**Hand-over note: locking power cord for 208 V racks**

The customer fits out server rooms across North America. A tugged cord has dropped live racks, so they want a detachable power cord from a NEMA L6-30R locking outlet to the IEC C20 inlet of their servers and UPSs. They take 50,000 a year.

**Targets**
- 20 A, 250 V AC; at most 25 milliohms per conductor, end to end.
- At least 3.4 m long, at most 1 kg.
- Inlets sit close together: connector within 36 x 26 mm, and within 55 mm of the panel including its cable exit.
- Plug within 46 mm diameter and 85 mm from the outlet's face.
- Connector pulls out by hand at 15 to 60 N, without tools.
- Either end holds 133 N on the cable for one minute.
- Bare metal of different poles 2.5 mm apart; 4 mm creepage from live to earth.
- Dry rooms, up to 40 °C.
- Works cost under 11 US dollars.

**C20 inlet:** recess 29 x 21, earth-side corners bevelled; connector nose 28 x 20 at most, 20 deep. Pins 6 x 2, lines 13 apart, earth 8 above them.

**L6-30R outlet:** three curved blades, 1.52 thick, on a 25.4 circle, their curves starting at 35 (earth), 131 and 251 degrees. Line blades stand out 19.5, with heads 9.4 wide on 6 mm necks. Earth stands out 24, is 7 wide and has an inward lip. It locks in a turn of about 15 degrees. These are working figures; I did not have the WD 6 sheet.

**Our shop:** a cord-set maker with moulding presses, a toolroom, stamping, wire preparation and electrical test. Suppliers cover cable, strip, plating, screws, springs, turned parts, die castings, rubber and packaging.

The designer's answer:

**Copper first**

The cable is most of the mass and most of the resistance, so I settle it before the ends. At the shortest permitted length, 3.4 m, a 14 AWG conductor of 2.08 mm² has 0.0172 x 3.4 / 2.08 = 28 milliohms and fails the limit of 25. 12 AWG, 3.31 mm², passes. I cut it at 3.8 m, which leaves slack for routing: 0.0172 x 3.8 / 3.31 = 19.7 milliohms. At 20 A the two live conductors lose 2 x 0.0197 x 400 = 16 W, and a little more when warm, spread along the cable.

10 AWG would run cooler, but it adds 3 x 1.95 mm² of copper, or 178 g over 3.4 m. A 12 AWG cord of that length is already about 825 g, so the thicker one passes 1 kg before its insulation and jacket have grown. I buy SJT 12/3, 11 mm across, in PVC.

**How the ends are closed**

Screwed, rewireable ends need six terminal screws and about four clamp screws per cord, half a million screws driven a year. The cost aim rules that out. Both ends are moulded onto the cable, and a damaged cord is replaced whole.

The cable leaves both ends straight. A side exit would send 11 mm of cable through the room of the next inlet or outlet, and the length limits allow a straight one.

**Three blades that must not lean**

The blades are 1.52 mm brass C260, stamped in progressive dies. The two line blades are identical. Each line neck is 6 x 1.52 = 9.1 mm², so the whole 133 N on one neck gives 15 MPa. The tips are bevelled 0.35 over 1.2 on both faces to find the slots.

Blades held in soft PVC alone would lean under the turning hand. They go into a carrier of glass-filled PBT, a disc 34 across and 3 thick that lies 2 mm behind the face. They enter from behind, 0.02 tight a side, up to shoulders. When the cord is pulled, the 2 mm of PVC in front of the disc draws it back against those shoulders. The smallest is about 10 mm², so even one blade alone sees 13 MPa. The crimps should stay out of this load path, but how much of the pull they share is for the pull test to show. Behind the disc, three barriers part the crimps, and five vanes help to guide the cores.

One shot of soft PVC over all this would be 15 mm thick round the jacket: slow to cool and prone to sinks. I split it in two. First comes a finned bell of hard PVC, which fuses to the PVC jacket and carries the hand's torque to the carrier. Then comes a soft skin. The bell's larger fins stand 6.5 apart, so the soft PVC between them is about 5 mm wide.

The skin is 41.6 across its two ribbed bands, which uses most of the 46 mm as turning lever. The ribs are cut only 0.2 deep, so they strip from a mould parted through the axis. A slotted boot ends 74.5 mm behind the face.

**Gripping a 2 mm pin**

Friction alone holds the connector, and the cord may hang from it: 0.9 kg is 8.8 N. Each contact is a channel with two leaves that press on the pin's flat faces. I choose hard phosphor bronze, 0.8 mm, tinned. Brass would be cheaper, but it relaxes sooner in a warm joint, and this grip has no latch behind it.

The leaves stand 1.53 apart at their closest, so a centred pin lifts each by 0.23. I estimate 8.5 N a leaf. With friction of 0.35, six leaves hold 6 x 8.5 x 0.35 = 18 N. The housing's openings are 6.3 x 2.3, which keeps a pin within 0.15 of the middle, so both leaves always press. One contact serves all three poles, turned round for L, and needs one die. Hard bronze wants a fold of twice its thickness, so the channel is folded at 1.6 inside. The crimp's wings roll much tighter, at 0.4, where that rule predicts cracks. Before the die is cut they need a wider roll, or a way to soften them alone, as the leaves must stay hard. Trial crimps must then be checked for cracks.

**Keeping the melt out of the springs**

These leaves must stay free while PVC is shot round them at perhaps 20 MPa. A housing split along its length would be easy to load, but its seam would run past every spring. I make it a seamless cup in glass-filled PBT, loaded from the back. Pins on the mould's load bar shut its three front openings. At the back the seal is on the solid crimps: a pressed-in cover has a notch for each, tapering from 0.1 of play to 0.1 of crush. Three tongues on the cover lock the contacts.

The wall between the earth and line cavities is 8 - 5.2 = 2.8 mm. The channels end 1.6 mm before the cover's joint. From a line channel the surface path is that 1.6 plus about 2.95 across to the earth crimp, or 4.5 with the contact's end play taken up.

Behind the cup goes a finned spine of hard PVC, then the soft body. Its nose is 27.9 x 19.9, with a skin of 1.2 to 1.5 over the housing's flat sides. The grip is 32.5 x 23.6, then a ribbed waist for thumb and finger. Half-ring slots let the short tail bend.

**Tools and sequence**

At 50,000 a year the blades and contacts earn progressive dies. That asks for one thickness in each piece, reliefs at the bends and narrow flats beside the earth blade's curve. The three PBT pieces are drawn along the axis in two-plate moulds, with draft except on the seats that locate and seal. The four PVC shots are insert moulded, with load bars that hold the inserts at the face.

Cut and strip the cable, and crimp all six ends singly in the open. Press the blades into the carrier, shoot the bell, then the plug body. At the other end, lay the cover between the three wired contacts; the L contact swings aside on its core to let it in. Push the group into the housing, shoot the spine, then the body. Trim the gates, gauge both faces, test, and coil.

**Against the note**

Length is met at 3.8 m, and mass at about 900 g. Resistance comes to about 20 milliohms with blade and contact, or 23 with the copper at 60 °C, against 25; the crimps are to be tested. The 20 A rating at 40 °C needs a temperature-rise test.

Connector size is met: 32.5 x 23.6 within 36 x 26, and 66 - 20 = 46 mm from the panel, where 55 is allowed. The plug is met at 41.6 across, under 46, and 74.5 long, under 85. The nose meets the inlet's limit by only 0.1 mm, so PVC shrinkage must be held and every nose gauged.

Spacing is met, the least allowed being 2.5 mm. In the connector the wall keeps poles 2.8 apart even with the contacts' play taken up. In the plug the closest pair, earth lip to a line shoulder, is 4.6 apart. Creepage is met at 4.5 mm, with 4 required.

Withdrawal is to be tested. 18 N is inside 15 to 60, but friction below 0.29 would take it under 15. Only the plug locks: a tug above about 18 N at the connector still drops the rack. That stays open, as the model has no latch or cord tie; the customer must say whether cords can be tied down beside each inlet, or a latch is needed. Anchorage is also to be tested. The jacket is fused over 66 - 43.3 = 22.7 mm in the connector, 784 mm², so 133 N means about 0.17 MPa; the plug has more.

Cost is not worked out against the 11 dollars; that takes suppliers' prices and our cycle times, before tools are ordered. Moulded ends, one contact for three poles, one line blade for two and 12 AWG copper all serve it.

Some weak spots stay. The blade sizes must be laid over the WD 6 sheet before any die is cut. A pin hard against one side of its opening may bring the rounded corner at a leaf's root to the bronze's yield, about 550 MPa by estimate; its 1.4 radius must grow unless a fuller stress sum clears it. The housing's walls under melt pressure need proving in the first shots. Swinging the L contact aside is fiddly handwork. The plug fits a 30 A outlet while the cord carries 20 A and has no fuse, so behind a 30 A breaker an overload can overheat it. Before release the customer must confirm that each outlet that takes this cord sits behind a two-pole 20 A breaker, rated for a steady 20 A at 40 °C, as a trip drops the rack. There is no gasket, so it belongs in dry rooms only.

design.py (build123d, millimetres) builds the pieces and their assembly, and ends with product, the parts list, where each made piece names the folder of its shop programs. Its other words: bodies: what moves as one, the first standing still; joins: how the copies of a body hold; flexible: thin and springy; cables: drawn only; order: each copy with the way it comes from, and how far; set: formed after fitting; yearly: how many are made in a year; spec: the ratings, loads, sizes and flows of such a product; aside: pushed off its place meanwhile; tools: tool points with their payload.

FILE: design.py
"""Power cord, IEC 60320 C19 to NEMA L6-30P, 20 A 250 V, 3.8 m, lying in a coil.

Each end has its mating face at y = 0, its cable toward +y and its parting at z = 0.
Angles about an end's axis run anticlockwise from +x, as seen on its face.
"""
from functools import cache
from math import cos, degrees, pi, radians, sin, tan

from build123d import *


DRAFT, FINE_DRAFT, EDGE, PLAY = 1, 0.6, 0.4, 0.1
TIGHT = 0.02  # interference a side, where a joint must shut out the melt

# Cable, SJT 12/3
CORD_D = 11
COIL_R, COIL_PITCH, COIL_Z, COIL_START, COIL_TURNS = 65.5, 11.1, 5.7, 115, 8.05
LOW_LEAD, HIGH_LEAD = (33, (-77, 55, 5), 19), (59, (76, 47, 97), 31)  # the free ends' curves: reach, guide point, reach
CORD_BORE, CORE_D, STRANDS_D = 8.8, 4, 2.44  # jacket's bore, insulation and 12 AWG conductor
LAY_R, FAN_BEND = 2.35, 5  # circle of the cores in the jacket, and their bends where they fan out

# The blades' crimps: two wings close to a tight seam, and squeeze the 3.31 mm2 of strands by 20%
CRIMP_R, CRIMP_LONG, NECK_LONG, NECK_LEG = 0.92, 6, 1.5, 0.4

# Face of the plug, NEMA L6-30P: three curved blades on a one inch circle, whose heads lock in a turn of 15 degrees
# Widths, lengths and angles are not gauged to NEMA WD 6
BLADE_R, BLADE_T, BLADE_BEND_R = 12.7, 1.52, STRANDS_D / 2
BLADE_ANGLES = (35, 131, 251)  # where the curves of earth, X and Y begin
LINE_LONG, HEAD_W, NECK_W, HEAD_AT, TIP_R = 19.5, 9.4, 6, 9.5, 1.2
EARTH_LONG, EARTH_W, FLANGE_ANGLE, FLANGE_LEG, FLANGE_END = 24, 7, 85, 2, 20.5
HOLE_D, HOLE_AT, HOLE_ROUND = 3, 15.5, 3.5
BEVEL, BEVEL_LONG = 0.35, 1.2  # lead-in on both faces of a tip
ROOT_LAND, MOAT_W, MOAT_DEEP = 0.6, 0.8, 0.5  # the roots are flush with the face, each in a shallow groove
LAND = 1.6  # the die needs a narrow flat on each side of the earth's curve
EARTH_CURVE = EARTH_W - 2 * LAND

# Plug body
BAND_R, WAIST_R, BARREL_R = 20.8, 19.5, 20.6
BANDS, RING = ((0, 8), (19.5, 28)), 1.5
RIBS, RIB_W, RIB_DEEP = 108, 0.7, 0.2
DOME_AT, BOOT_AT, BOOT_R, BOOT_END_R = 39, 52, 9.5, 8.4
COLLAR_AT, COLLAR_R, PLUG_LONG = 69.5, 10.7, 74.5
BOOT_SLOTS, BOOT_SLOT_W, BOOT_SLOT_Z = (54.5, 60.5, 66.5), 2, 6.4

# Inside the plug
CARRIER_D, CARRIER_AT, CARRIER_BACK = 34, 2, 5
BARREL_X, SHOULDER_END = 2.2, 8  # behind the carrier a blade widens into the channel of its barrel
BARRIERS, VANES = (88, 180, 310), (54, 147, 213, 274, 346)  # angles between and beside the poles
VANE_T, VANE_FROM, VANE_END = 2.2, 6, 22.5
VANE_OUTLINE = [(10.8, CARRIER_BACK), (10.6, 20), (1.5, 29)]  # radius, y
PLUG_FAN = (17.7, 19.5, 32, 33)  # insulation begins, first bend, second bend, jacket begins
PLUG_LAY = 15  # angle of the earth core in the jacket
BELL = [(CARRIER_D / 2, CARRIER_BACK), (CARRIER_D / 2, 8), (15, 8.5), (14.8, 15), (14.2, 19.5), (7.8, 31), (7.8, 47), (CORD_D / 2, 48)]  # radius, y
BELL_FINS = [(17, 20), (17, 26.5), (17, 33), (17, 39.5), (15.5, 45)]  # radius, y
FIN_TIP, FIN_DRAFT = 1.2, 3.5

# Face of the connector, IEC 60320 C19: 28 x 20 at most, for pins of 6 x 2
NOSE_W, NOSE_H, NOSE_LONG, NOSE_R, NOSE_CHAMFER, NOSE_TAPER = 27.9, 19.9, 20, 3.5, 2.5, 0.2
PIN_W, PIN_T, PIN_PITCH, EARTH_OFFSET = 6, 2, 13, 8
LINE_SLOT, EARTH_SLOT, SLOT_H, LEAD_IN = 6.6, 7.4, 2.8, 0.3
STEADY_D, STEADY_AT = 1.6, 17.5  # hole of the pin that steadies the housing in the mould

# Connector body
GRIP_W, GRIP_H, GRIP_R = 32.5, 23.6, 2
GRIP = [(29, GRIP_W, GRIP_H), (32.5, 30, 22.4), (37.5, 24.5, 20.2), (42, 21, 18.6), (45, 21.5, 18.8), (47, 24, 20)]  # y, width, height
GUARD_T, GUARD_EDGE = 2.5, 1
PANEL, PANEL_AT, PANEL_DEEP = (17.5, 6), 25.5, 0.2  # sunk field for the rating
GRIP_RIBS, GRIP_RIB_W, GRIP_RIB_T, GRIP_RIB_Z = (37.5, 40.5, 43.5), 15, 1.5, 10.8
TAIL_R, TAIL_END_R, BEAD_R, BEAD_LONG, SOCKET_LONG = 8.8, 8.2, 9.4, 3.5, 66
TAIL_SLOTS, TAIL_SLOT_AT, TAIL_SLOT_PITCH, TAIL_SLOT_W, TAIL_SKIN = 5, 51.4, 2.3, 1.2, 1

# Contacts: the inlet's pin lifts each leaf by 0.23 against about 8.5 N; six leaves hold about 18 N
CONTACT_T, CONTACT_GAP = 0.8, 1.45  # the lips' round bends open the gap to 1.53
CONTACT_BEND_R = 2 * CONTACT_T
LEAF_W, LEAF_ROOT, CHANNEL_AT, SLIT_R = 5.2, 14.8, 16.5, 1.4
LIP_AT, LIP_LONG, LIP_ANGLE = 6.6, 1.4, 22
BACK_X = 2.2  # from a pin's middle to the centre of its channel's back

# The contacts' B crimps: each wing rolls half a turn and on into the strands, and squeezes them by 20%
CRIMP_W, WING, CONTACT_NECK_LEG = 2 * (CONTACT_BEND_R + CONTACT_T), 2.7, 0.8
ROLL_X, ROLL_IN, VALLEY = -0.65, 0.4, 0.4  # the rolls' centres, the tips' depth below them, and the dip between the rolls

# Inside the connector
HOUSING_AT, CAVITY_AT, COVER_AT, HOUSING_END = 2, 4.2, 21.5, 24
HOUSING_W, HOUSING_H, HOUSING_R = 25, 17.6, 3.5
PIN_PLAY, FUNNEL_LONG = 0.15, 1.2  # the openings keep a pin within its leaves' lift, so both press
CHANNEL_PLAY = 0.2  # a side: the legs open by 0.1 at most, and never meet the wall
CAVITY_W, CAVITY_H, LEDGE = 6.7, 2 * (CONTACT_BEND_R + CONTACT_T + CHANNEL_PLAY), 0.8  # the cover seats on a ledge round the cavities
ANVIL_R = CAVITY_H / 2  # a crimp's floor lies on the round of its seat
CRUSH, CRUSH_LONG, JAW = 0.1, 1, 1  # a rib of the cover presses it there, and the cover's jaws reach to its corners
CRIMP_AT = COVER_AT - PLAY
CHANNEL_END = CRIMP_AT - NECK_LONG  # the legs stop short of the cover's joint, for 4.6 of creepage to earth
TONGUE_AT, TONGUE_W, TONGUE_DRAFT = CHANNEL_END + PLAY, 2, 5
GROOVE_W, GROOVE_X, GROOVE_Z, CORING_D, CORING_Z = 4, 8.2, 0.9, 3.4, -3.5
SOCKET_FAN = (29.4, 34.7, 41.3, 43.3)  # insulation begins, first bend, second bend, jacket begins
SOCKET_LAY = 102  # angle of the earth core in the jacket
SPINE = [(7.4, 37), (7.4, 48), (CORD_D / 2, 49)]  # radius, y
SHEATH, KNEE, WALL_LAP = 3.3, 1.2, 1.8  # walls of the inner moulding: from a core's centre, past its bend, and past the parting
CRIMP_PAD = 0.6  # those walls are thicker over each crimp's floor, up to the second fin
SPINE_FINS, FIN_T = [(27.4, 20, HOUSING_END + 0.5), (27.4, 19, 30.5), (20.5, 16.5, 37)], 2.4  # width, height, y

SOCKET_AT = Pos(-46.5, -111, GRIP_H / 2) * Rot(Z=23)
PLUG_AT = Pos(86, -118, 21.45) * Rot(Z=-7.5) * Rot(X=32)

BLADES = [Rot(Y=90 - angle) for angle in BLADE_ANGLES]
BARREL = Pos(BARREL_X, 0, BLADE_R - BLADE_T / 2 - BLADE_BEND_R) * Rot(Y=180)
PINS = [(0, EARTH_OFFSET / 2), (PIN_PITCH / 2, -EARTH_OFFSET / 2), (-PIN_PITCH / 2, -EARTH_OFFSET / 2)]  # earth, L, N
CONTACTS = [Pos(x, 0, z) * Rot(Y=180 if x > 0 else 0) * Pos(X=-BACK_X) for x, z in PINS]  # backs outward


def across(y):
    """The plane across an end at y, seen from its face."""
    return Plane.XZ.offset(-y)


def prism(sketch, start, end):
    """A section drawn along an end's axis."""
    with BuildPart() as part:
        with BuildSketch(across(start)):
            add(sketch)
        extrude(amount=start - end)
    return part.part


def turned(outline, fins=()):
    """A solid about an end's axis, with tapered fins round it."""
    with BuildPart() as part:
        with BuildSketch():
            Polygon((0, outline[0][1]), *outline, (0, outline[-1][1]), align=None)
            for r, y in fins:
                root = FIN_TIP / 2 + r * tan(radians(FIN_DRAFT))
                Polygon((0, y - root), (r, y - FIN_TIP / 2), (r, y + FIN_TIP / 2), (0, y + root), align=None)
        revolve(axis=Axis.Y)
    return part.part


def moulded(form, rooms):
    """A moulding, less the room of all that it is shot round."""
    with BuildPart() as part:
        add(form)
        for room in rooms:
            add(room, mode=Mode.SUBTRACT)
    return part.part


def rod(path, d):
    with BuildPart() as part:
        with BuildSketch(Plane(path @ 0, z_dir=path % 0)):
            Circle(d / 2)
        sweep(path=path)
    return part.part


def tube(path, d, bore):
    """Two swept walls, closed by a ring at each end."""
    walls = [Shell.sweep(Wire.make_circle(size / 2, Plane(path @ 0, z_dir=path % 0)), path) for size in (d, bore)]
    rims = [[Wire(wall.edges().filter_by(lambda e: e.is_closed).sort_by_distance(path @ end)[0]) for wall in walls] for end in (0, 1)]
    return Solid(Shell([*walls[0].faces(), *walls[1].faces(), *(Face(outer, [inner]) for outer, inner in rims)]))


# ---------------------------------------------------------------- cable
def fan(crimp, angle, steps, end):
    """A core's way from behind its crimp, into the jacket and out of the boot."""
    (x, _, z), (start, first, second, _) = crimp.position, steps
    u, w = LAY_R * cos(radians(angle)), LAY_R * sin(radians(angle))
    return FilletPolyline((x, start, z), (x, first, z), (u, second, w), (u, end, w), radius=FAN_BEND).wire()


def bare(neck, insulated):
    """A stripped end: squeezed in its barrel, and swelling behind it."""
    start = neck + NECK_LONG
    return turned([(CRIMP_R, start), (CRIMP_R, start + CRIMP_LONG), (STRANDS_D / 2, insulated)])


def rolls(fat=0):
    """The straight sides and the two rolls of a B crimp."""
    roll = CRIMP_W / 4
    with BuildSketch() as outline:
        with Locations((ROLL_X, 0)):
            Rectangle(ANVIL_R, CRIMP_W + 2 * fat, align=(Align.MAX, Align.CENTER))
            with Locations((0, roll), (0, -roll)):
                Circle(roll + fat)
        with Locations((ROLL_X + roll - VALLEY + fat, 0)):
            Rectangle(roll, roll, align=(Align.MAX, Align.CENTER))
    return outline.sketch


def rolled(fat=0):
    """A B crimp's outline, with the dished floor that the anvil gives it."""
    with BuildSketch() as outline:
        add(rolls(fat))
        Circle(ANVIL_R + fat, mode=Mode.INTERSECT)
    return outline.sketch


def squeezed():
    """The strands in a B crimp, round the tips of its wings."""
    with BuildSketch() as strands:
        add(rolled(-CONTACT_T))
        with Locations((ROLL_X - ROLL_IN, 0)):
            Rectangle(CRIMP_W, 2 * CONTACT_T, align=(Align.MIN, Align.CENTER), mode=Mode.SUBTRACT)
    return strands.sketch


def rolled_bare(insulated):
    """A stripped end: squeezed in its B crimp, and rounding out behind it."""
    end, size = CRIMP_AT + CRIMP_LONG, squeezed().bounding_box()
    with BuildPart() as strands:
        with BuildSketch(across(end)):
            with Locations(size.center()):
                Ellipse(size.size.X / 2, size.size.Y / 2)
        with BuildSketch(across(insulated)):
            Circle(STRANDS_D / 2)
        loft()
        add(prism(squeezed(), CRIMP_AT, end))
    return strands.part


PLUG_CORES = [fan(place * BARREL, PLUG_LAY + 120 * k, PLUG_FAN, PLUG_LONG + 1) for k, place in enumerate(BLADES)]
SOCKET_CORES = [fan(place, SOCKET_LAY - 120 * k, SOCKET_FAN, SOCKET_LONG + 1) for k, place in enumerate(CONTACTS)]
PLUG_BARE = [place * BARREL * bare(SHOULDER_END, PLUG_FAN[0]) for place in BLADES]
SOCKET_BARE = [place * rolled_bare(SOCKET_FAN[0]) for place in CONTACTS]
IN_SOCKET = SOCKET_AT * Edge.make_line((0, SOCKET_FAN[-1], 0), (0, SOCKET_LONG + 1, 0))
IN_PLUG = PLUG_AT * Edge.make_line((0, PLUG_LONG + 1, 0), (0, PLUG_FAN[-1], 0))


def lead(before, after, out, guide, back):
    return Bezier(before @ 1, before @ 1 + (before % 1) * out, guide, after @ 0 - (after % 0) * back, after @ 0).edge()


@cache
def stations():
    """Planes across the free cable: from the connector's tail, up the coil and down to the plug's boot."""
    coil = Pos(Z=COIL_Z) * Rot(Z=COIL_START) * Helix(COIL_PITCH, COIL_PITCH * COIL_TURNS, COIL_R, lefthand=True).edge()
    runs = ((lead(IN_SOCKET, coil, *LOW_LEAD), 5), (coil, 64), (lead(coil, IN_PLUG, *HIGH_LEAD), 7))
    spots = [(run, k / count) for run, count in runs for k in range(count)] + [(IN_PLUG, 0)]
    return [Plane(run @ u, x_dir=(run % u).cross(Vector(0, 0, 1)), z_dir=-(run % u)) for run, u in spots]


def core_stations(k):
    """Core k (earth, L, N) in the free cable; its lay is drawn with less than one turn."""
    twist = (180 - PLUG_LAY - SOCKET_LAY) / (len(stations()) - 1)
    return [Plane(plane.location * Rot(Z=SOCKET_LAY - 120 * k + n * twist) * Pos(X=LAY_R)) for n, plane in enumerate(stations())]


def free_length(d, colour, planes):
    return {"d": d, "finish": f"{colour} plastic", "through": [["cord", plane.origin, -plane.z_dir] for plane in planes]}


def make_jacket_end(start, end):
    return prism(Circle(CORD_D / 2) - Circle(CORD_BORE / 2), start, end + 1)


def make_insulation_end(core):
    return tube(core, CORE_D, STRANDS_D)


def make_conductor_end(core, stripped):
    return rod(core, STRANDS_D) + stripped


def stub(start, end):
    """The room that the jacket takes in a moulding and its mould."""
    return prism(Circle(CORD_D / 2), start, end + 2 * CORD_D)


# ---------------------------------------------------------------- crimps
def channel(leg, r, t):
    """A U of strip, open to +x."""
    with BuildSketch() as section:
        with BuildLine():
            back = CenterArc((0, 0), r + t / 2, 90, 180)
            PolarLine(back @ 0, leg, 0)
            PolarLine(back @ 1, leg, 0)
        trace(line_width=t)
    return section.sketch


def wing(r, t):
    """The leg of an open barrel that just closes round the squeezed strands."""
    return pi * (CRIMP_R + t / 2) - pi / 2 * (r + t / 2)


def crimp_tail(neck, r, t, crimped):
    """A neck and a barrel with two wings; crimped, their ends butt, and the seam is left out."""
    start = neck + NECK_LONG
    with BuildPart() as tail:
        loft([across(neck) * channel(NECK_LEG, r, t), across(start) * channel(NECK_LEG, CRIMP_R if crimped else r, t)])
        with BuildSketch(across(start)):
            if crimped:
                Circle(CRIMP_R + t)
                Circle(CRIMP_R, mode=Mode.SUBTRACT)
            else:
                add(channel(wing(r, t), r, t))
        extrude(amount=-CRIMP_LONG)
    return tail.part


# ---------------------------------------------------------------- plug
def blade_section(curve, land=0, flat=0, flange=0):
    """A blade's curve, with a flat land on its trailing side, and a flat and the earth's flange on the other."""
    with BuildSketch() as section:
        with BuildLine():
            arc = CenterArc((0, 0), BLADE_R, 90, degrees(curve / BLADE_R))
            if land:
                PolarLine(arc @ 0, land, 0)
            if flat:
                leading = PolarLine(arc @ 1, flat, direction=arc % 1)
            if flange:
                turn = JernArc(leading @ 1, leading % 1, BLADE_BEND_R + BLADE_T / 2, FLANGE_ANGLE)
                PolarLine(turn @ 1, flange, direction=turn % 1)
        trace(line_width=BLADE_T)
    return section.sketch


def head_section(earth, land=0):
    return blade_section(EARTH_CURVE, LAND + land, LAND, FLANGE_LEG) if earth else blade_section(HEAD_W, land)


def stamped_blade(earth, crimped=False):
    """Head or flange that locks behind the outlet's face, neck, root in the carrier, shoulder and barrel."""
    with BuildPart() as blade:
        if earth:
            add(prism(blade_section(EARTH_CURVE, LAND, LAND), -EARTH_LONG, 0))
            add(prism(head_section(earth), -FLANGE_END, -HEAD_AT))
        else:
            add(prism(blade_section(NECK_W), -HEAD_AT, 0))
            add(prism(head_section(earth), -LINE_LONG, -HEAD_AT))
        add(prism(head_section(earth, ROOT_LAND), 0, CARRIER_BACK))
        add(prism(head_section(earth, BARREL_X - LAND * earth), CARRIER_BACK, SHOULDER_END))
        add(BARREL * prism(channel(NECK_LEG, BLADE_BEND_R, BLADE_T), CARRIER_BACK, SHOULDER_END))
        add(BARREL * crimp_tail(SHOULDER_END, BLADE_BEND_R, BLADE_T, crimped))
        fillet(blade.edges().group_by(Axis.Y)[0].filter_by(lambda e: abs(e.length - BLADE_T) < 0.01), TIP_R)
        with Locations(Rot(Y=-degrees((HOLE_ROUND - LAND * earth) / BLADE_R)) * Pos(0, -HOLE_AT, BLADE_R)):
            Cylinder(HOLE_D / 2, 2 * BLADE_T, mode=Mode.SUBTRACT)
    return blade.part


@cache
def make_blade(earth):
    """Crimped, and with its tip coined to a wedge."""
    tip = -EARTH_LONG if earth else -LINE_LONG
    with BuildPart() as blade:
        add(stamped_blade(earth, crimped=True))
        with BuildSketch():
            for side in (1, -1):
                r, out = BLADE_R + side * (BLADE_T / 2 - BEVEL), BLADE_R + side * (BLADE_T / 2 + BEVEL)
                Polygon((r, tip), (out, tip), (out, tip + 2 * BEVEL_LONG), align=None)
        revolve(axis=Axis.Y, mode=Mode.SUBTRACT)
    return blade.part


def make_earth_blade():
    return make_blade(True)


def make_line_blade():
    return make_blade(False)


def blades():
    return [place * make_blade(k == 0) for k, place in enumerate(BLADES)]


def blade_roots(start, end, wider=0):
    roots = []
    for k, place in enumerate(BLADES):
        with BuildSketch() as root:
            add(head_section(k == 0, ROOT_LAND))
            if wider:
                offset(amount=wider)
        roots.append(place * prism(root.sketch, start, end))
    return roots


def carrier_disc():
    return turned([(CARRIER_D / 2 - PLAY, CARRIER_AT), (CARRIER_D / 2, CARRIER_BACK)])


@cache
def carrier_outside():
    """Barriers part the three crimps; with the vanes they guide the cores and break up the mass of the inner moulding."""
    with BuildPart() as carrier:
        for angles, start, end in ((BARRIERS, -VANE_T / 4, VANE_OUTLINE[-1][1]), (VANES, VANE_FROM, VANE_END)):
            with BuildSketch(across(CARRIER_BACK)):
                with Locations(*[Rot(Z=angle) * Pos(X=start) for angle in angles]):
                    Rectangle(BLADE_R, VANE_T, align=(Align.MIN, Align.CENTER))
            extrude(amount=CARRIER_BACK - end, taper=FINE_DRAFT)
        add(turned(VANE_OUTLINE), mode=Mode.INTERSECT)
        add(carrier_disc())
    return carrier.part


def make_blade_carrier():
    """The blades are pressed in from behind, up to their shoulders, before anything is moulded."""
    with BuildPart() as carrier:
        add(carrier_outside())
        add(blade_roots(0, CARRIER_BACK, -TIGHT), mode=Mode.SUBTRACT)
    return carrier.part


def plug_wiring():
    return [carrier_outside(), *blades(), *PLUG_BARE, *(rod(core, CORE_D) for core in PLUG_CORES), stub(PLUG_FAN[-1], PLUG_LONG)]


def make_plug_inner():
    """A solid, finned bell of hard PVC behind the carrier, round crimps, cores and jacket."""
    return moulded(turned(BELL, BELL_FINS), plug_wiring())


def plug_outside():
    (_, front_end), (rear_start, rear_end) = BANDS
    ring_end = rear_end + RING
    with BuildPart() as body:
        with BuildSketch():
            with BuildLine():
                front = Polyline((0, PLUG_LONG), (0, 0), (BAND_R - EDGE, 0), (BAND_R, EDGE), (BAND_R, front_end), (BAND_R - 2 * EDGE, front_end + EDGE))
                rear = Polyline((BAND_R - 2 * EDGE, rear_start - EDGE), (BAND_R, rear_start), (BAND_R, ring_end),
                                (BARREL_R - EDGE, ring_end + EDGE / 2), (BARREL_R, ring_end + EDGE), (BARREL_R, DOME_AT))
                ThreePointArc(front @ 1, (WAIST_R, (front_end + rear_start) / 2), rear @ 0)
                dome = TangentArc(rear @ 1, (BOOT_R, BOOT_AT), tangent=(0, 1))
                boot = Line(dome @ 1, (BOOT_END_R, COLLAR_AT))
                collar = ThreePointArc(boot @ 1, (COLLAR_R, (COLLAR_AT + PLUG_LONG) / 2), (BOOT_END_R, PLUG_LONG - EDGE))
                Polyline(collar @ 1, (CORD_D / 2, PLUG_LONG), front @ 0)
            make_face()
        revolve(axis=Axis.Y)
        for start, end in BANDS:  # fine ribs for the turning hand
            with BuildSketch(across(start)):
                with PolarLocations(BAND_R, RIBS, start_angle=180 / RIBS):
                    Polygon((-RIB_DEEP, 0), (RIB_DEEP, -RIB_W), (RIB_DEEP, RIB_W), align=None)
            extrude(amount=start - end, mode=Mode.SUBTRACT)
        for side in (1, -1):  # slots that let the boot bend
            with BuildSketch(Plane.XY.offset(side * BOOT_SLOT_Z)):
                with Locations(*[(0, y) for y in BOOT_SLOTS]):
                    Rectangle(2 * BOOT_R, BOOT_SLOT_W)
            extrude(amount=side * (COLLAR_R - BOOT_SLOT_Z), mode=Mode.SUBTRACT)
        add(blade_roots(0, MOAT_DEEP, MOAT_W), mode=Mode.SUBTRACT)
    return body.part


def plug_insert():
    return [turned(BELL, BELL_FINS), carrier_disc(), *blade_roots(0, CARRIER_AT), stub(PLUG_FAN[-1], PLUG_LONG)]


def make_plug_body():
    return moulded(plug_outside(), plug_insert())

# ---------------------------------------------------------------- connector
@cache
def make_contact(crimped=True):
    """A channel with two leaves that bow inward, flared lips, a neck and a crimp barrel that passes through the cover."""
    wall, pinch = CONTACT_BEND_R + CONTACT_T / 2, (CONTACT_GAP + CONTACT_T) / 2
    lip = (LIP_AT - LIP_LONG * cos(radians(LIP_ANGLE)), pinch + LIP_LONG * sin(radians(LIP_ANGLE)))
    with BuildPart() as contact:
        with BuildSketch(Plane.YZ):
            with BuildLine():
                FilletPolyline((CHANNEL_AT - SLIT_R, wall), (LEAF_ROOT, wall), (LIP_AT, pinch), lip, radius=wall)
            trace(line_width=CONTACT_T)
        extrude(amount=LEAF_W, dir=(1, 0, 0))
        mirror(about=Plane.XY)
        add(prism(channel(LEAF_W, CONTACT_BEND_R, CONTACT_T), CHANNEL_AT - SLIT_R, CHANNEL_END))
        with BuildSketch():  # the slit between the leaves ends in round corners
            RectangleRounded(LEAF_W, CHANNEL_AT, SLIT_R, align=(Align.MAX, Align.MIN))
        extrude(amount=CAVITY_H, both=True, mode=Mode.SUBTRACT)
        neck = channel(CONTACT_NECK_LEG, CONTACT_BEND_R, CONTACT_T)
        sunk = PLAY if crimped else 0  # the anvil sets the floor proud of the channel's back
        loft([across(CHANNEL_END) * neck, across(CRIMP_AT) * Pos(X=-sunk) * neck])
        barrel = rolled() - squeezed() if crimped else channel(WING, CONTACT_BEND_R, CONTACT_T)  # the seam is left out
        add(prism(barrel, CRIMP_AT, CRIMP_AT + CRIMP_LONG))
    return contact.part


def pin_ways():
    """Each pin's way in: a chamfered slot in the face, then a funnel to a close opening in the housing."""
    opening, ways = (PIN_W + 2 * PIN_PLAY, PIN_T + 2 * PIN_PLAY), []
    for pin, width in zip(PINS, (EARTH_SLOT, LINE_SLOT, LINE_SLOT)):
        mouth, slot = (width + 2 * LEAD_IN, SLOT_H + 2 * LEAD_IN), (width, SLOT_H)
        with BuildPart() as way:
            for y, size in ((0, mouth), (LEAD_IN, slot), (HOUSING_AT, slot), (HOUSING_AT + FUNNEL_LONG, opening), (CAVITY_AT, opening)):
                with BuildSketch(across(y)):
                    with Locations(pin):
                        Rectangle(*size)
            loft(ruled=True)
        ways.append(way.part)
    return ways


@cache
def housing_outside():
    """Two grooves lead the melt to the face, and key the skin."""
    with BuildPart() as block:
        with BuildSketch(across(HOUSING_END)):
            RectangleRounded(HOUSING_W, HOUSING_H, HOUSING_R)
        extrude(amount=HOUSING_END - HOUSING_AT, taper=FINE_DRAFT)
        with BuildSketch(across(HOUSING_AT)):
            with Locations((GROOVE_X, GROOVE_Z), (-GROOVE_X, GROOVE_Z)):
                RectangleRounded(GROOVE_W, HOUSING_H, 2 * EDGE, align=(Align.CENTER, Align.MIN))
        extrude(amount=HOUSING_AT - COVER_AT, taper=FINE_DRAFT, mode=Mode.SUBTRACT)
    return block.part


def seat(r, long):
    """The room of a contact's channel: round at its back."""
    with BuildSketch() as section:
        Circle(r)
        Rectangle(long, 2 * r, align=(Align.MIN, Align.CENTER))
    return section.sketch


def cover_outline(fat=0):
    """An inverted T between the three crimps."""
    bar, high = PIN_PITCH / 2 + BACK_X + JAW, CAVITY_H + 2 * LEDGE
    with BuildSketch() as outline:
        with Locations((0, -EARTH_OFFSET / 2)):
            Rectangle(2 * (bar + fat), high + 2 * fat)
        with Locations((-BACK_X - JAW - fat, 0)):
            Rectangle(BACK_X + JAW + CAVITY_W / 2 + LEDGE + 2 * fat, EARTH_OFFSET + high + 2 * fat, align=(Align.MIN, Align.CENTER))
    return outline.sketch


def pocket(fat=0):
    """The room of the cover, and of the crimps' floors beside it."""
    with BuildSketch() as room:
        add(cover_outline(fat))
        with Locations(*[(place.position.X, place.position.Z) for place in CONTACTS]):
            Circle(ANVIL_R + fat)
    return room.sketch


def mouth():
    """The lead-in round that pocket."""
    with BuildPart() as lead_in:
        loft([across(HOUSING_END - LEAD_IN) * pocket(), across(HOUSING_END) * pocket(LEAD_IN)])
        add(prism(pocket(), COVER_AT, HOUSING_END), mode=Mode.SUBTRACT)
    return lead_in.part


def make_contact_housing():
    """A seamless cup. Each wired contact goes in from behind, with play round its channel, and stops at the end of its seat."""
    channel_room = seat(CAVITY_H / 2, BACK_X + CAVITY_W / 2)
    with BuildPart() as cavity:
        with BuildSketch(across(CHANNEL_AT)):  # narrower round the leaves, which its walls stop
            add(channel_room)
            with Locations((BACK_X, 0)):
                Rectangle(CAVITY_W, 2 * CAVITY_H, mode=Mode.INTERSECT)
        extrude(amount=CHANNEL_AT - CAVITY_AT, taper=FINE_DRAFT)
        add(prism(channel_room, CHANNEL_AT, COVER_AT))
    with BuildPart() as housing:
        add(housing_outside())
        add([place * cavity.part for place in CONTACTS], mode=Mode.SUBTRACT)
        with BuildSketch(across(COVER_AT)):
            with Locations((0, CORING_Z)):
                Circle(CORING_D / 2)
        extrude(amount=COVER_AT - CAVITY_AT, taper=FINE_DRAFT, mode=Mode.SUBTRACT)
        add([prism(pocket(), COVER_AT, HOUSING_END), mouth(), *pin_ways()], mode=Mode.SUBTRACT)
    return housing.part


def make_housing_cover():
    """Pressed in between the crimps: its tongues enter the cavities and lock the contacts, and the melt only seats it harder."""
    stages = ((COVER_AT, PLAY), (HOUSING_END - CRUSH_LONG, PLAY), (HOUSING_END, -CRUSH))  # each notch tapers to a crush rib, which shuts out the melt
    notch = loft([across(y) * rolls(fat) for y, fat in stages], ruled=True)
    with BuildPart() as cover:
        add(prism(cover_outline(TIGHT), COVER_AT, HOUSING_END))
        chamfer(cover.edges().group_by(Axis.Y)[0].filter_by(Axis.X), LEAD_IN)
        with BuildSketch(across(COVER_AT)):
            with Locations(*PINS):
                Rectangle(TONGUE_W, CAVITY_H - 2 * PLAY)
        extrude(amount=COVER_AT - TONGUE_AT, taper=TONGUE_DRAFT)
        add([place * notch for place in CONTACTS], mode=Mode.SUBTRACT)
    return cover.part


@cache
def spine():
    """A wall along each core, fins across them and a sleeve on the jacket."""
    _, first, second, _ = SOCKET_FAN
    with BuildPart() as form:
        add(turned(SPINE))
        for x, _, z in (place.position for place in CONTACTS):
            knee = KNEE if x > 0 else -KNEE
            with BuildSketch() as plan:
                Polygon((x - SHEATH, HOUSING_END), (x + SHEATH, HOUSING_END), (x + SHEATH, first + knee), (SHEATH + WALL_LAP, second + KNEE),
                        (-SHEATH - WALL_LAP, second + KNEE), (x - SHEATH, first - knee), align=None)
                with Locations((x + CRIMP_PAD if x > 0 else x - CRIMP_PAD, HOUSING_END)):
                    Rectangle(2 * SHEATH, SPINE_FINS[1][2] - HOUSING_END, align=(Align.CENTER, Align.MIN))
            extrude(amount=abs(z) + SHEATH, dir=(0, 0, z), taper=DRAFT)
            extrude(plan.sketch, amount=WALL_LAP, dir=(0, 0, -z), taper=DRAFT)
        for w, h, y in SPINE_FINS:
            with BuildSketch():
                with Locations((0, y)):
                    Rectangle(w, FIN_T)
            extrude(amount=h / 2, both=True, taper=2 * DRAFT)
    return form.part


def socket_wiring():
    return [*SOCKET_BARE, *(rod(core, CORE_D) for core in SOCKET_CORES), stub(SOCKET_FAN[-1], SOCKET_LONG)]


def make_connector_inner():
    """A finned spine of hard PVC that caps the housing's rear, round crimps, cores and jacket."""
    return moulded(spine(), [housing_outside() - mouth(), *(place * make_contact() for place in CONTACTS), *socket_wiring()])


def nose_section(less=0):
    with BuildSketch() as nose:
        Rectangle(NOSE_W - 2 * less, NOSE_H - 2 * less)
        fillet(nose.vertices().group_by(Axis.Y)[0], NOSE_R - less)
        chamfer(nose.vertices().group_by(Axis.Y)[-1], NOSE_CHAMFER)
    return nose.sketch


def grip_section(w, h):
    """Widest at the parting."""
    x = w / 2 - h / 2 * tan(radians(DRAFT))
    with BuildSketch() as grip:
        Polygon((w / 2, 0), (x, h / 2), (-x, h / 2), (-w / 2, 0), (-x, -h / 2), (x, -h / 2), align=None)
        fillet(grip.vertices().filter_by(lambda v: abs(v.Y) > 1), GRIP_R)
    return grip.sketch


def tail_slots():
    """Half rings, left and right in turn, that let the tail bend."""
    with BuildPart() as slots:
        with BuildSketch():
            with Locations(*[(-TAIL_R * (-1) ** k, TAIL_SLOT_AT + k * TAIL_SLOT_PITCH) for k in range(TAIL_SLOTS)]):
                Rectangle(2 * TAIL_R, TAIL_SLOT_W)
        extrude(amount=BEAD_R, both=True, taper=-DRAFT)
        add(turned([(CORD_D / 2 + TAIL_SKIN, y) for y in (NOSE_LONG, SOCKET_LONG)]), mode=Mode.SUBTRACT)
    return slots.part


def steady_pin(long):
    return Solid.make_cylinder(STEADY_D / 2, long, Plane((0, STEADY_AT, HOUSING_H / 2 - PLAY)))


def socket_outside():
    y, w, h = GRIP[-1]
    back, lean = y + GUARD_T, h * tan(radians(DRAFT))
    guard = [(y, w, h), (back + EDGE / 2 - GUARD_EDGE, w, h), (back + EDGE / 2, w - 2 * GUARD_EDGE, h - 2 * GUARD_EDGE)]
    with BuildPart() as body:
        loft([across(0) * nose_section(NOSE_TAPER), across(NOSE_LONG) * nose_section()])
        chamfer(body.edges().group_by(Axis.Y)[0], EDGE)
        add(prism(grip_section(GRIP_W, GRIP_H), NOSE_LONG, GRIP[0][0]))
        loft([across(at) * grip_section(*size) for at, *size in GRIP])  # waist
        loft([across(at) * grip_section(*size) for at, *size in guard], ruled=True)  # finger guard
        with BuildSketch(Plane.YZ):  # draft on its back
            Polygon((back, 0), (back - lean, -h), (back + GUARD_T, -h), (back + GUARD_T, h), (back - lean, h), align=None)
        extrude(amount=w, both=True, mode=Mode.SUBTRACT)
        with BuildSketch():  # tail
            with BuildLine():
                bead = ThreePointArc((TAIL_END_R, SOCKET_LONG - BEAD_LONG), (BEAD_R, SOCKET_LONG - BEAD_LONG / 2), (TAIL_END_R, SOCKET_LONG - EDGE))
                Polyline(bead @ 1, (CORD_D / 2, SOCKET_LONG), (0, SOCKET_LONG), (0, y), (TAIL_R, y), bead @ 0)
            make_face()
        revolve(axis=Axis.Y)
        with BuildSketch():  # ribs for thumb and finger
            with Locations(*[(0, at) for at in GRIP_RIBS]):
                SlotOverall(GRIP_RIB_W, GRIP_RIB_T)
        extrude(amount=GRIP_RIB_Z, both=True)
        with BuildSketch(Plane.XY.offset(GRIP_H / 2)):
            with Locations((0, PANEL_AT)):
                Rectangle(*PANEL)
        extrude(amount=-PANEL_DEEP, mode=Mode.SUBTRACT)
        add([tail_slots(), steady_pin(NOSE_H), *pin_ways()], mode=Mode.SUBTRACT)
    return body.part


def socket_insert():
    return [spine(), housing_outside(), stub(SOCKET_FAN[-1], SOCKET_LONG)]


def make_connector_body():
    return moulded(socket_outside(), socket_insert())


if __name__ == "__main__":
    assembly = Compound(children=[
        PLUG_AT * make_jacket_end(PLUG_FAN[-1], PLUG_LONG),  # Jacket in plug-1
        PLUG_AT * make_insulation_end(PLUG_CORES[0]),  # Green insulation in plug-1
        PLUG_AT * make_insulation_end(PLUG_CORES[1]),  # Black insulation in plug-1
        PLUG_AT * make_insulation_end(PLUG_CORES[2]),  # White insulation in plug-1
        PLUG_AT * make_conductor_end(PLUG_CORES[0], PLUG_BARE[0]),  # Earth conductor in plug-1
        PLUG_AT * make_conductor_end(PLUG_CORES[1], PLUG_BARE[1]),  # X conductor in plug-1
        PLUG_AT * make_conductor_end(PLUG_CORES[2], PLUG_BARE[2]),  # Y conductor in plug-1
        SOCKET_AT * make_jacket_end(SOCKET_FAN[-1], SOCKET_LONG),  # Jacket in connector-1
        SOCKET_AT * make_insulation_end(SOCKET_CORES[0]),  # Green insulation in connector-1
        SOCKET_AT * make_insulation_end(SOCKET_CORES[1]),  # Black insulation in connector-1
        SOCKET_AT * make_insulation_end(SOCKET_CORES[2]),  # White insulation in connector-1
        SOCKET_AT * make_conductor_end(SOCKET_CORES[0], SOCKET_BARE[0]),  # Earth conductor in connector-1
        SOCKET_AT * make_conductor_end(SOCKET_CORES[1], SOCKET_BARE[1]),  # X conductor in connector-1
        SOCKET_AT * make_conductor_end(SOCKET_CORES[2], SOCKET_BARE[2]),  # Y conductor in connector-1
        PLUG_AT * BLADES[0] * make_earth_blade(),  # Earth blade-1
        *[PLUG_AT * place * make_line_blade() for place in BLADES[1:]],  # Line blade
        PLUG_AT * make_blade_carrier(),  # Blade carrier-1
        PLUG_AT * make_plug_inner(),  # Plug inner moulding-1
        PLUG_AT * make_plug_body(),  # Plug body-1
        *[SOCKET_AT * place * make_contact() for place in CONTACTS],  # Socket contact
        SOCKET_AT * make_contact_housing(),  # Contact housing-1
        SOCKET_AT * make_housing_cover(),  # Housing cover-1
        SOCKET_AT * make_connector_inner(),  # Connector inner moulding-1
        SOCKET_AT * make_connector_body(),  # Connector body-1
    ])

CABLE = "cable SJT 12/3, 300 V 20 A, 11 mm, 3.8 m, cut and stripped"
PLUG_OUT, SOCKET_OUT = (-Plane(place).y_dir for place in (PLUG_AT, SOCKET_AT))
SOCKET_SIDE = Plane(SOCKET_AT).x_dir
BLADE_COPIES = ["Earth blade-1", "Line blade-1", "Line blade-2"]
CONTACT_COPIES = ["Socket contact-1", "Socket contact-2", "Socket contact-3"]
ENDS, COLOURS, POLES = ("plug", "connector"), ("green", "black", "white"), ("Earth", "X", "Y")
PLUG_WIRES, SOCKET_WIRES = ([f"{pole} conductor in {end}-1" for pole in POLES] for end in ENDS)
PLUG_CABLE, SOCKET_CABLE = ([f"Jacket in {end}-1", *(f"{colour.title()} insulation in {end}-1" for colour in COLOURS), *wires]
                            for end, wires in zip(ENDS, (PLUG_WIRES, SOCKET_WIRES)))

product = {
    "name": "Power cord, C19 to L6-30P",
    "yearly": 50000,
    "pieces": {
        # One unbroken cable with fillers: its two ends are pieces, and its free length stands under cables
        **{f"Jacket in {end}": {"bought": CABLE, "material": "PVC", "finish": "black plastic", "flexible": True} for end in ENDS},
        **{f"{colour.title()} insulation in {end}": {"bought": CABLE, "material": "PVC", "finish": f"{colour} plastic", "flexible": True}
           for colour in COLOURS for end in ENDS},
        **{f"{pole} conductor in {end}": {"bought": CABLE, "material": "copper", "finish": "copper"}
           for pole in POLES for end in ENDS},
        "Earth blade": {"folder": "earth_blade", "material": "brass C260", "finish": "brass", "set": True},
        "Line blade": {"folder": "line_blade", "material": "brass C260", "finish": "brass", "set": True},
        "Blade carrier": {"folder": "blade_carrier", "material": "PBT-GF30 V0", "finish": "white plastic"},
        "Plug inner moulding": {"folder": "plug_inner", "material": "PVC", "finish": "grey plastic"},  # hard grade, 65 Shore D, V-0, 105 C
        "Plug body": {"folder": "plug_body", "material": "PVC", "finish": "black plastic"},  # soft grade, 88 Shore A, V-0
        "Socket contact": {"folder": "socket_contact", "material": "phosphor bronze", "finish": "tin", "set": True},  # C511, hard temper
        "Contact housing": {"folder": "contact_housing", "material": "PBT-GF30 V0", "finish": "black plastic"},
        "Housing cover": {"folder": "housing_cover", "material": "PBT-GF30 V0", "finish": "black plastic"},
        "Connector inner moulding": {"folder": "connector_inner", "material": "PVC", "finish": "grey plastic"},  # hard grade, as in the plug
        "Connector body": {"folder": "connector_body", "material": "PVC", "finish": "black plastic"},  # soft grade, as in the plug
    },
    "bodies": {"cord": []},
    "joins": [
        *[[end, wire, "crimp"] for end, wire in zip(BLADE_COPIES + CONTACT_COPIES, PLUG_WIRES + SOCKET_WIRES)],
        *[[blade, "Blade carrier-1", "press"] for blade in BLADE_COPIES],
        ["Housing cover-1", "Contact housing-1", "press"],
        *[["Plug inner moulding-1", held, "overmould"] for held in ("Blade carrier-1", *BLADE_COPIES, *PLUG_CABLE)],
        *[["Plug body-1", held, "overmould"] for held in ("Plug inner moulding-1", "Blade carrier-1", *BLADE_COPIES, "Jacket in plug-1")],
        *[["Connector inner moulding-1", held, "overmould"] for held in (*CONTACT_COPIES, "Contact housing-1", "Housing cover-1", *SOCKET_CABLE)],
        *[["Connector body-1", held, "overmould"] for held in ("Connector inner moulding-1", "Contact housing-1", "Jacket in connector-1")],
    ],
    "cables": [free_length(CORD_D, "black", stations()), *(free_length(CORE_D, colour, core_stations(k)) for k, colour in enumerate(COLOURS))],
    "order": [  # the four PVC mouldings are shot in place, and come from no side
        {"put": PLUG_CABLE + SOCKET_CABLE},
        {"put": BLADE_COPIES, "from": PLUG_OUT, "travel": 20},  # all six ends are crimped first, singly and in the open
        {"put": CONTACT_COPIES, "from": SOCKET_OUT, "travel": 20},
        {"put": ["Blade carrier-1"], "from": PLUG_OUT, "travel": 60},
        {"put": ["Plug inner moulding-1"], "from": [0, 0, 1], "travel": 50},
        {"put": ["Plug body-1"], "from": [0, 0, 1], "travel": 100},
        {"put": ["Housing cover-1"], "path": [SOCKET_SIDE * 2.5, [0, 0, -20]],  # the L contact swings aside on its limp core, and back into its notch
         "aside": {copy: SOCKET_SIDE * 5 for copy in (CONTACT_COPIES[1], SOCKET_WIRES[1])}},
        {"put": ["Contact housing-1"], "from": SOCKET_OUT, "travel": 30},
        {"put": ["Connector inner moulding-1"], "from": [0, 0, 1], "travel": 30},
        {"put": ["Connector body-1"], "from": [0, 0, 1], "travel": 60},
    ],
    "spec": {
        "volts": 250, "watts": 5000, "ip": 20,  # watts carried, of which the cord loses 17
        "grams": 900,  # about 700 of it in the free length
        "mates": [["Connector body-1", "C19"], ["Plug body-1", "NEMA L6-30P"]],
        "swap": {"pull": -SOCKET_OUT, "grip": "Connector body-1", "tools": False},  # held in its inlet by the leaves' friction
        "amps": {copy: 20 for copy in (*BLADE_COPIES[1:], *CONTACT_COPIES[1:])},
        "live": {copy: 250 for copy in CONTACT_COPIES[1:]},  # the blades are live only inside the outlet
        "loads": [{"on": "Jacket in plug-1", "newtons": 133, "way": -PLUG_OUT}, {"on": "Jacket in connector-1", "newtons": 133, "way": -SOCKET_OUT}],  # anchorage
    },
}
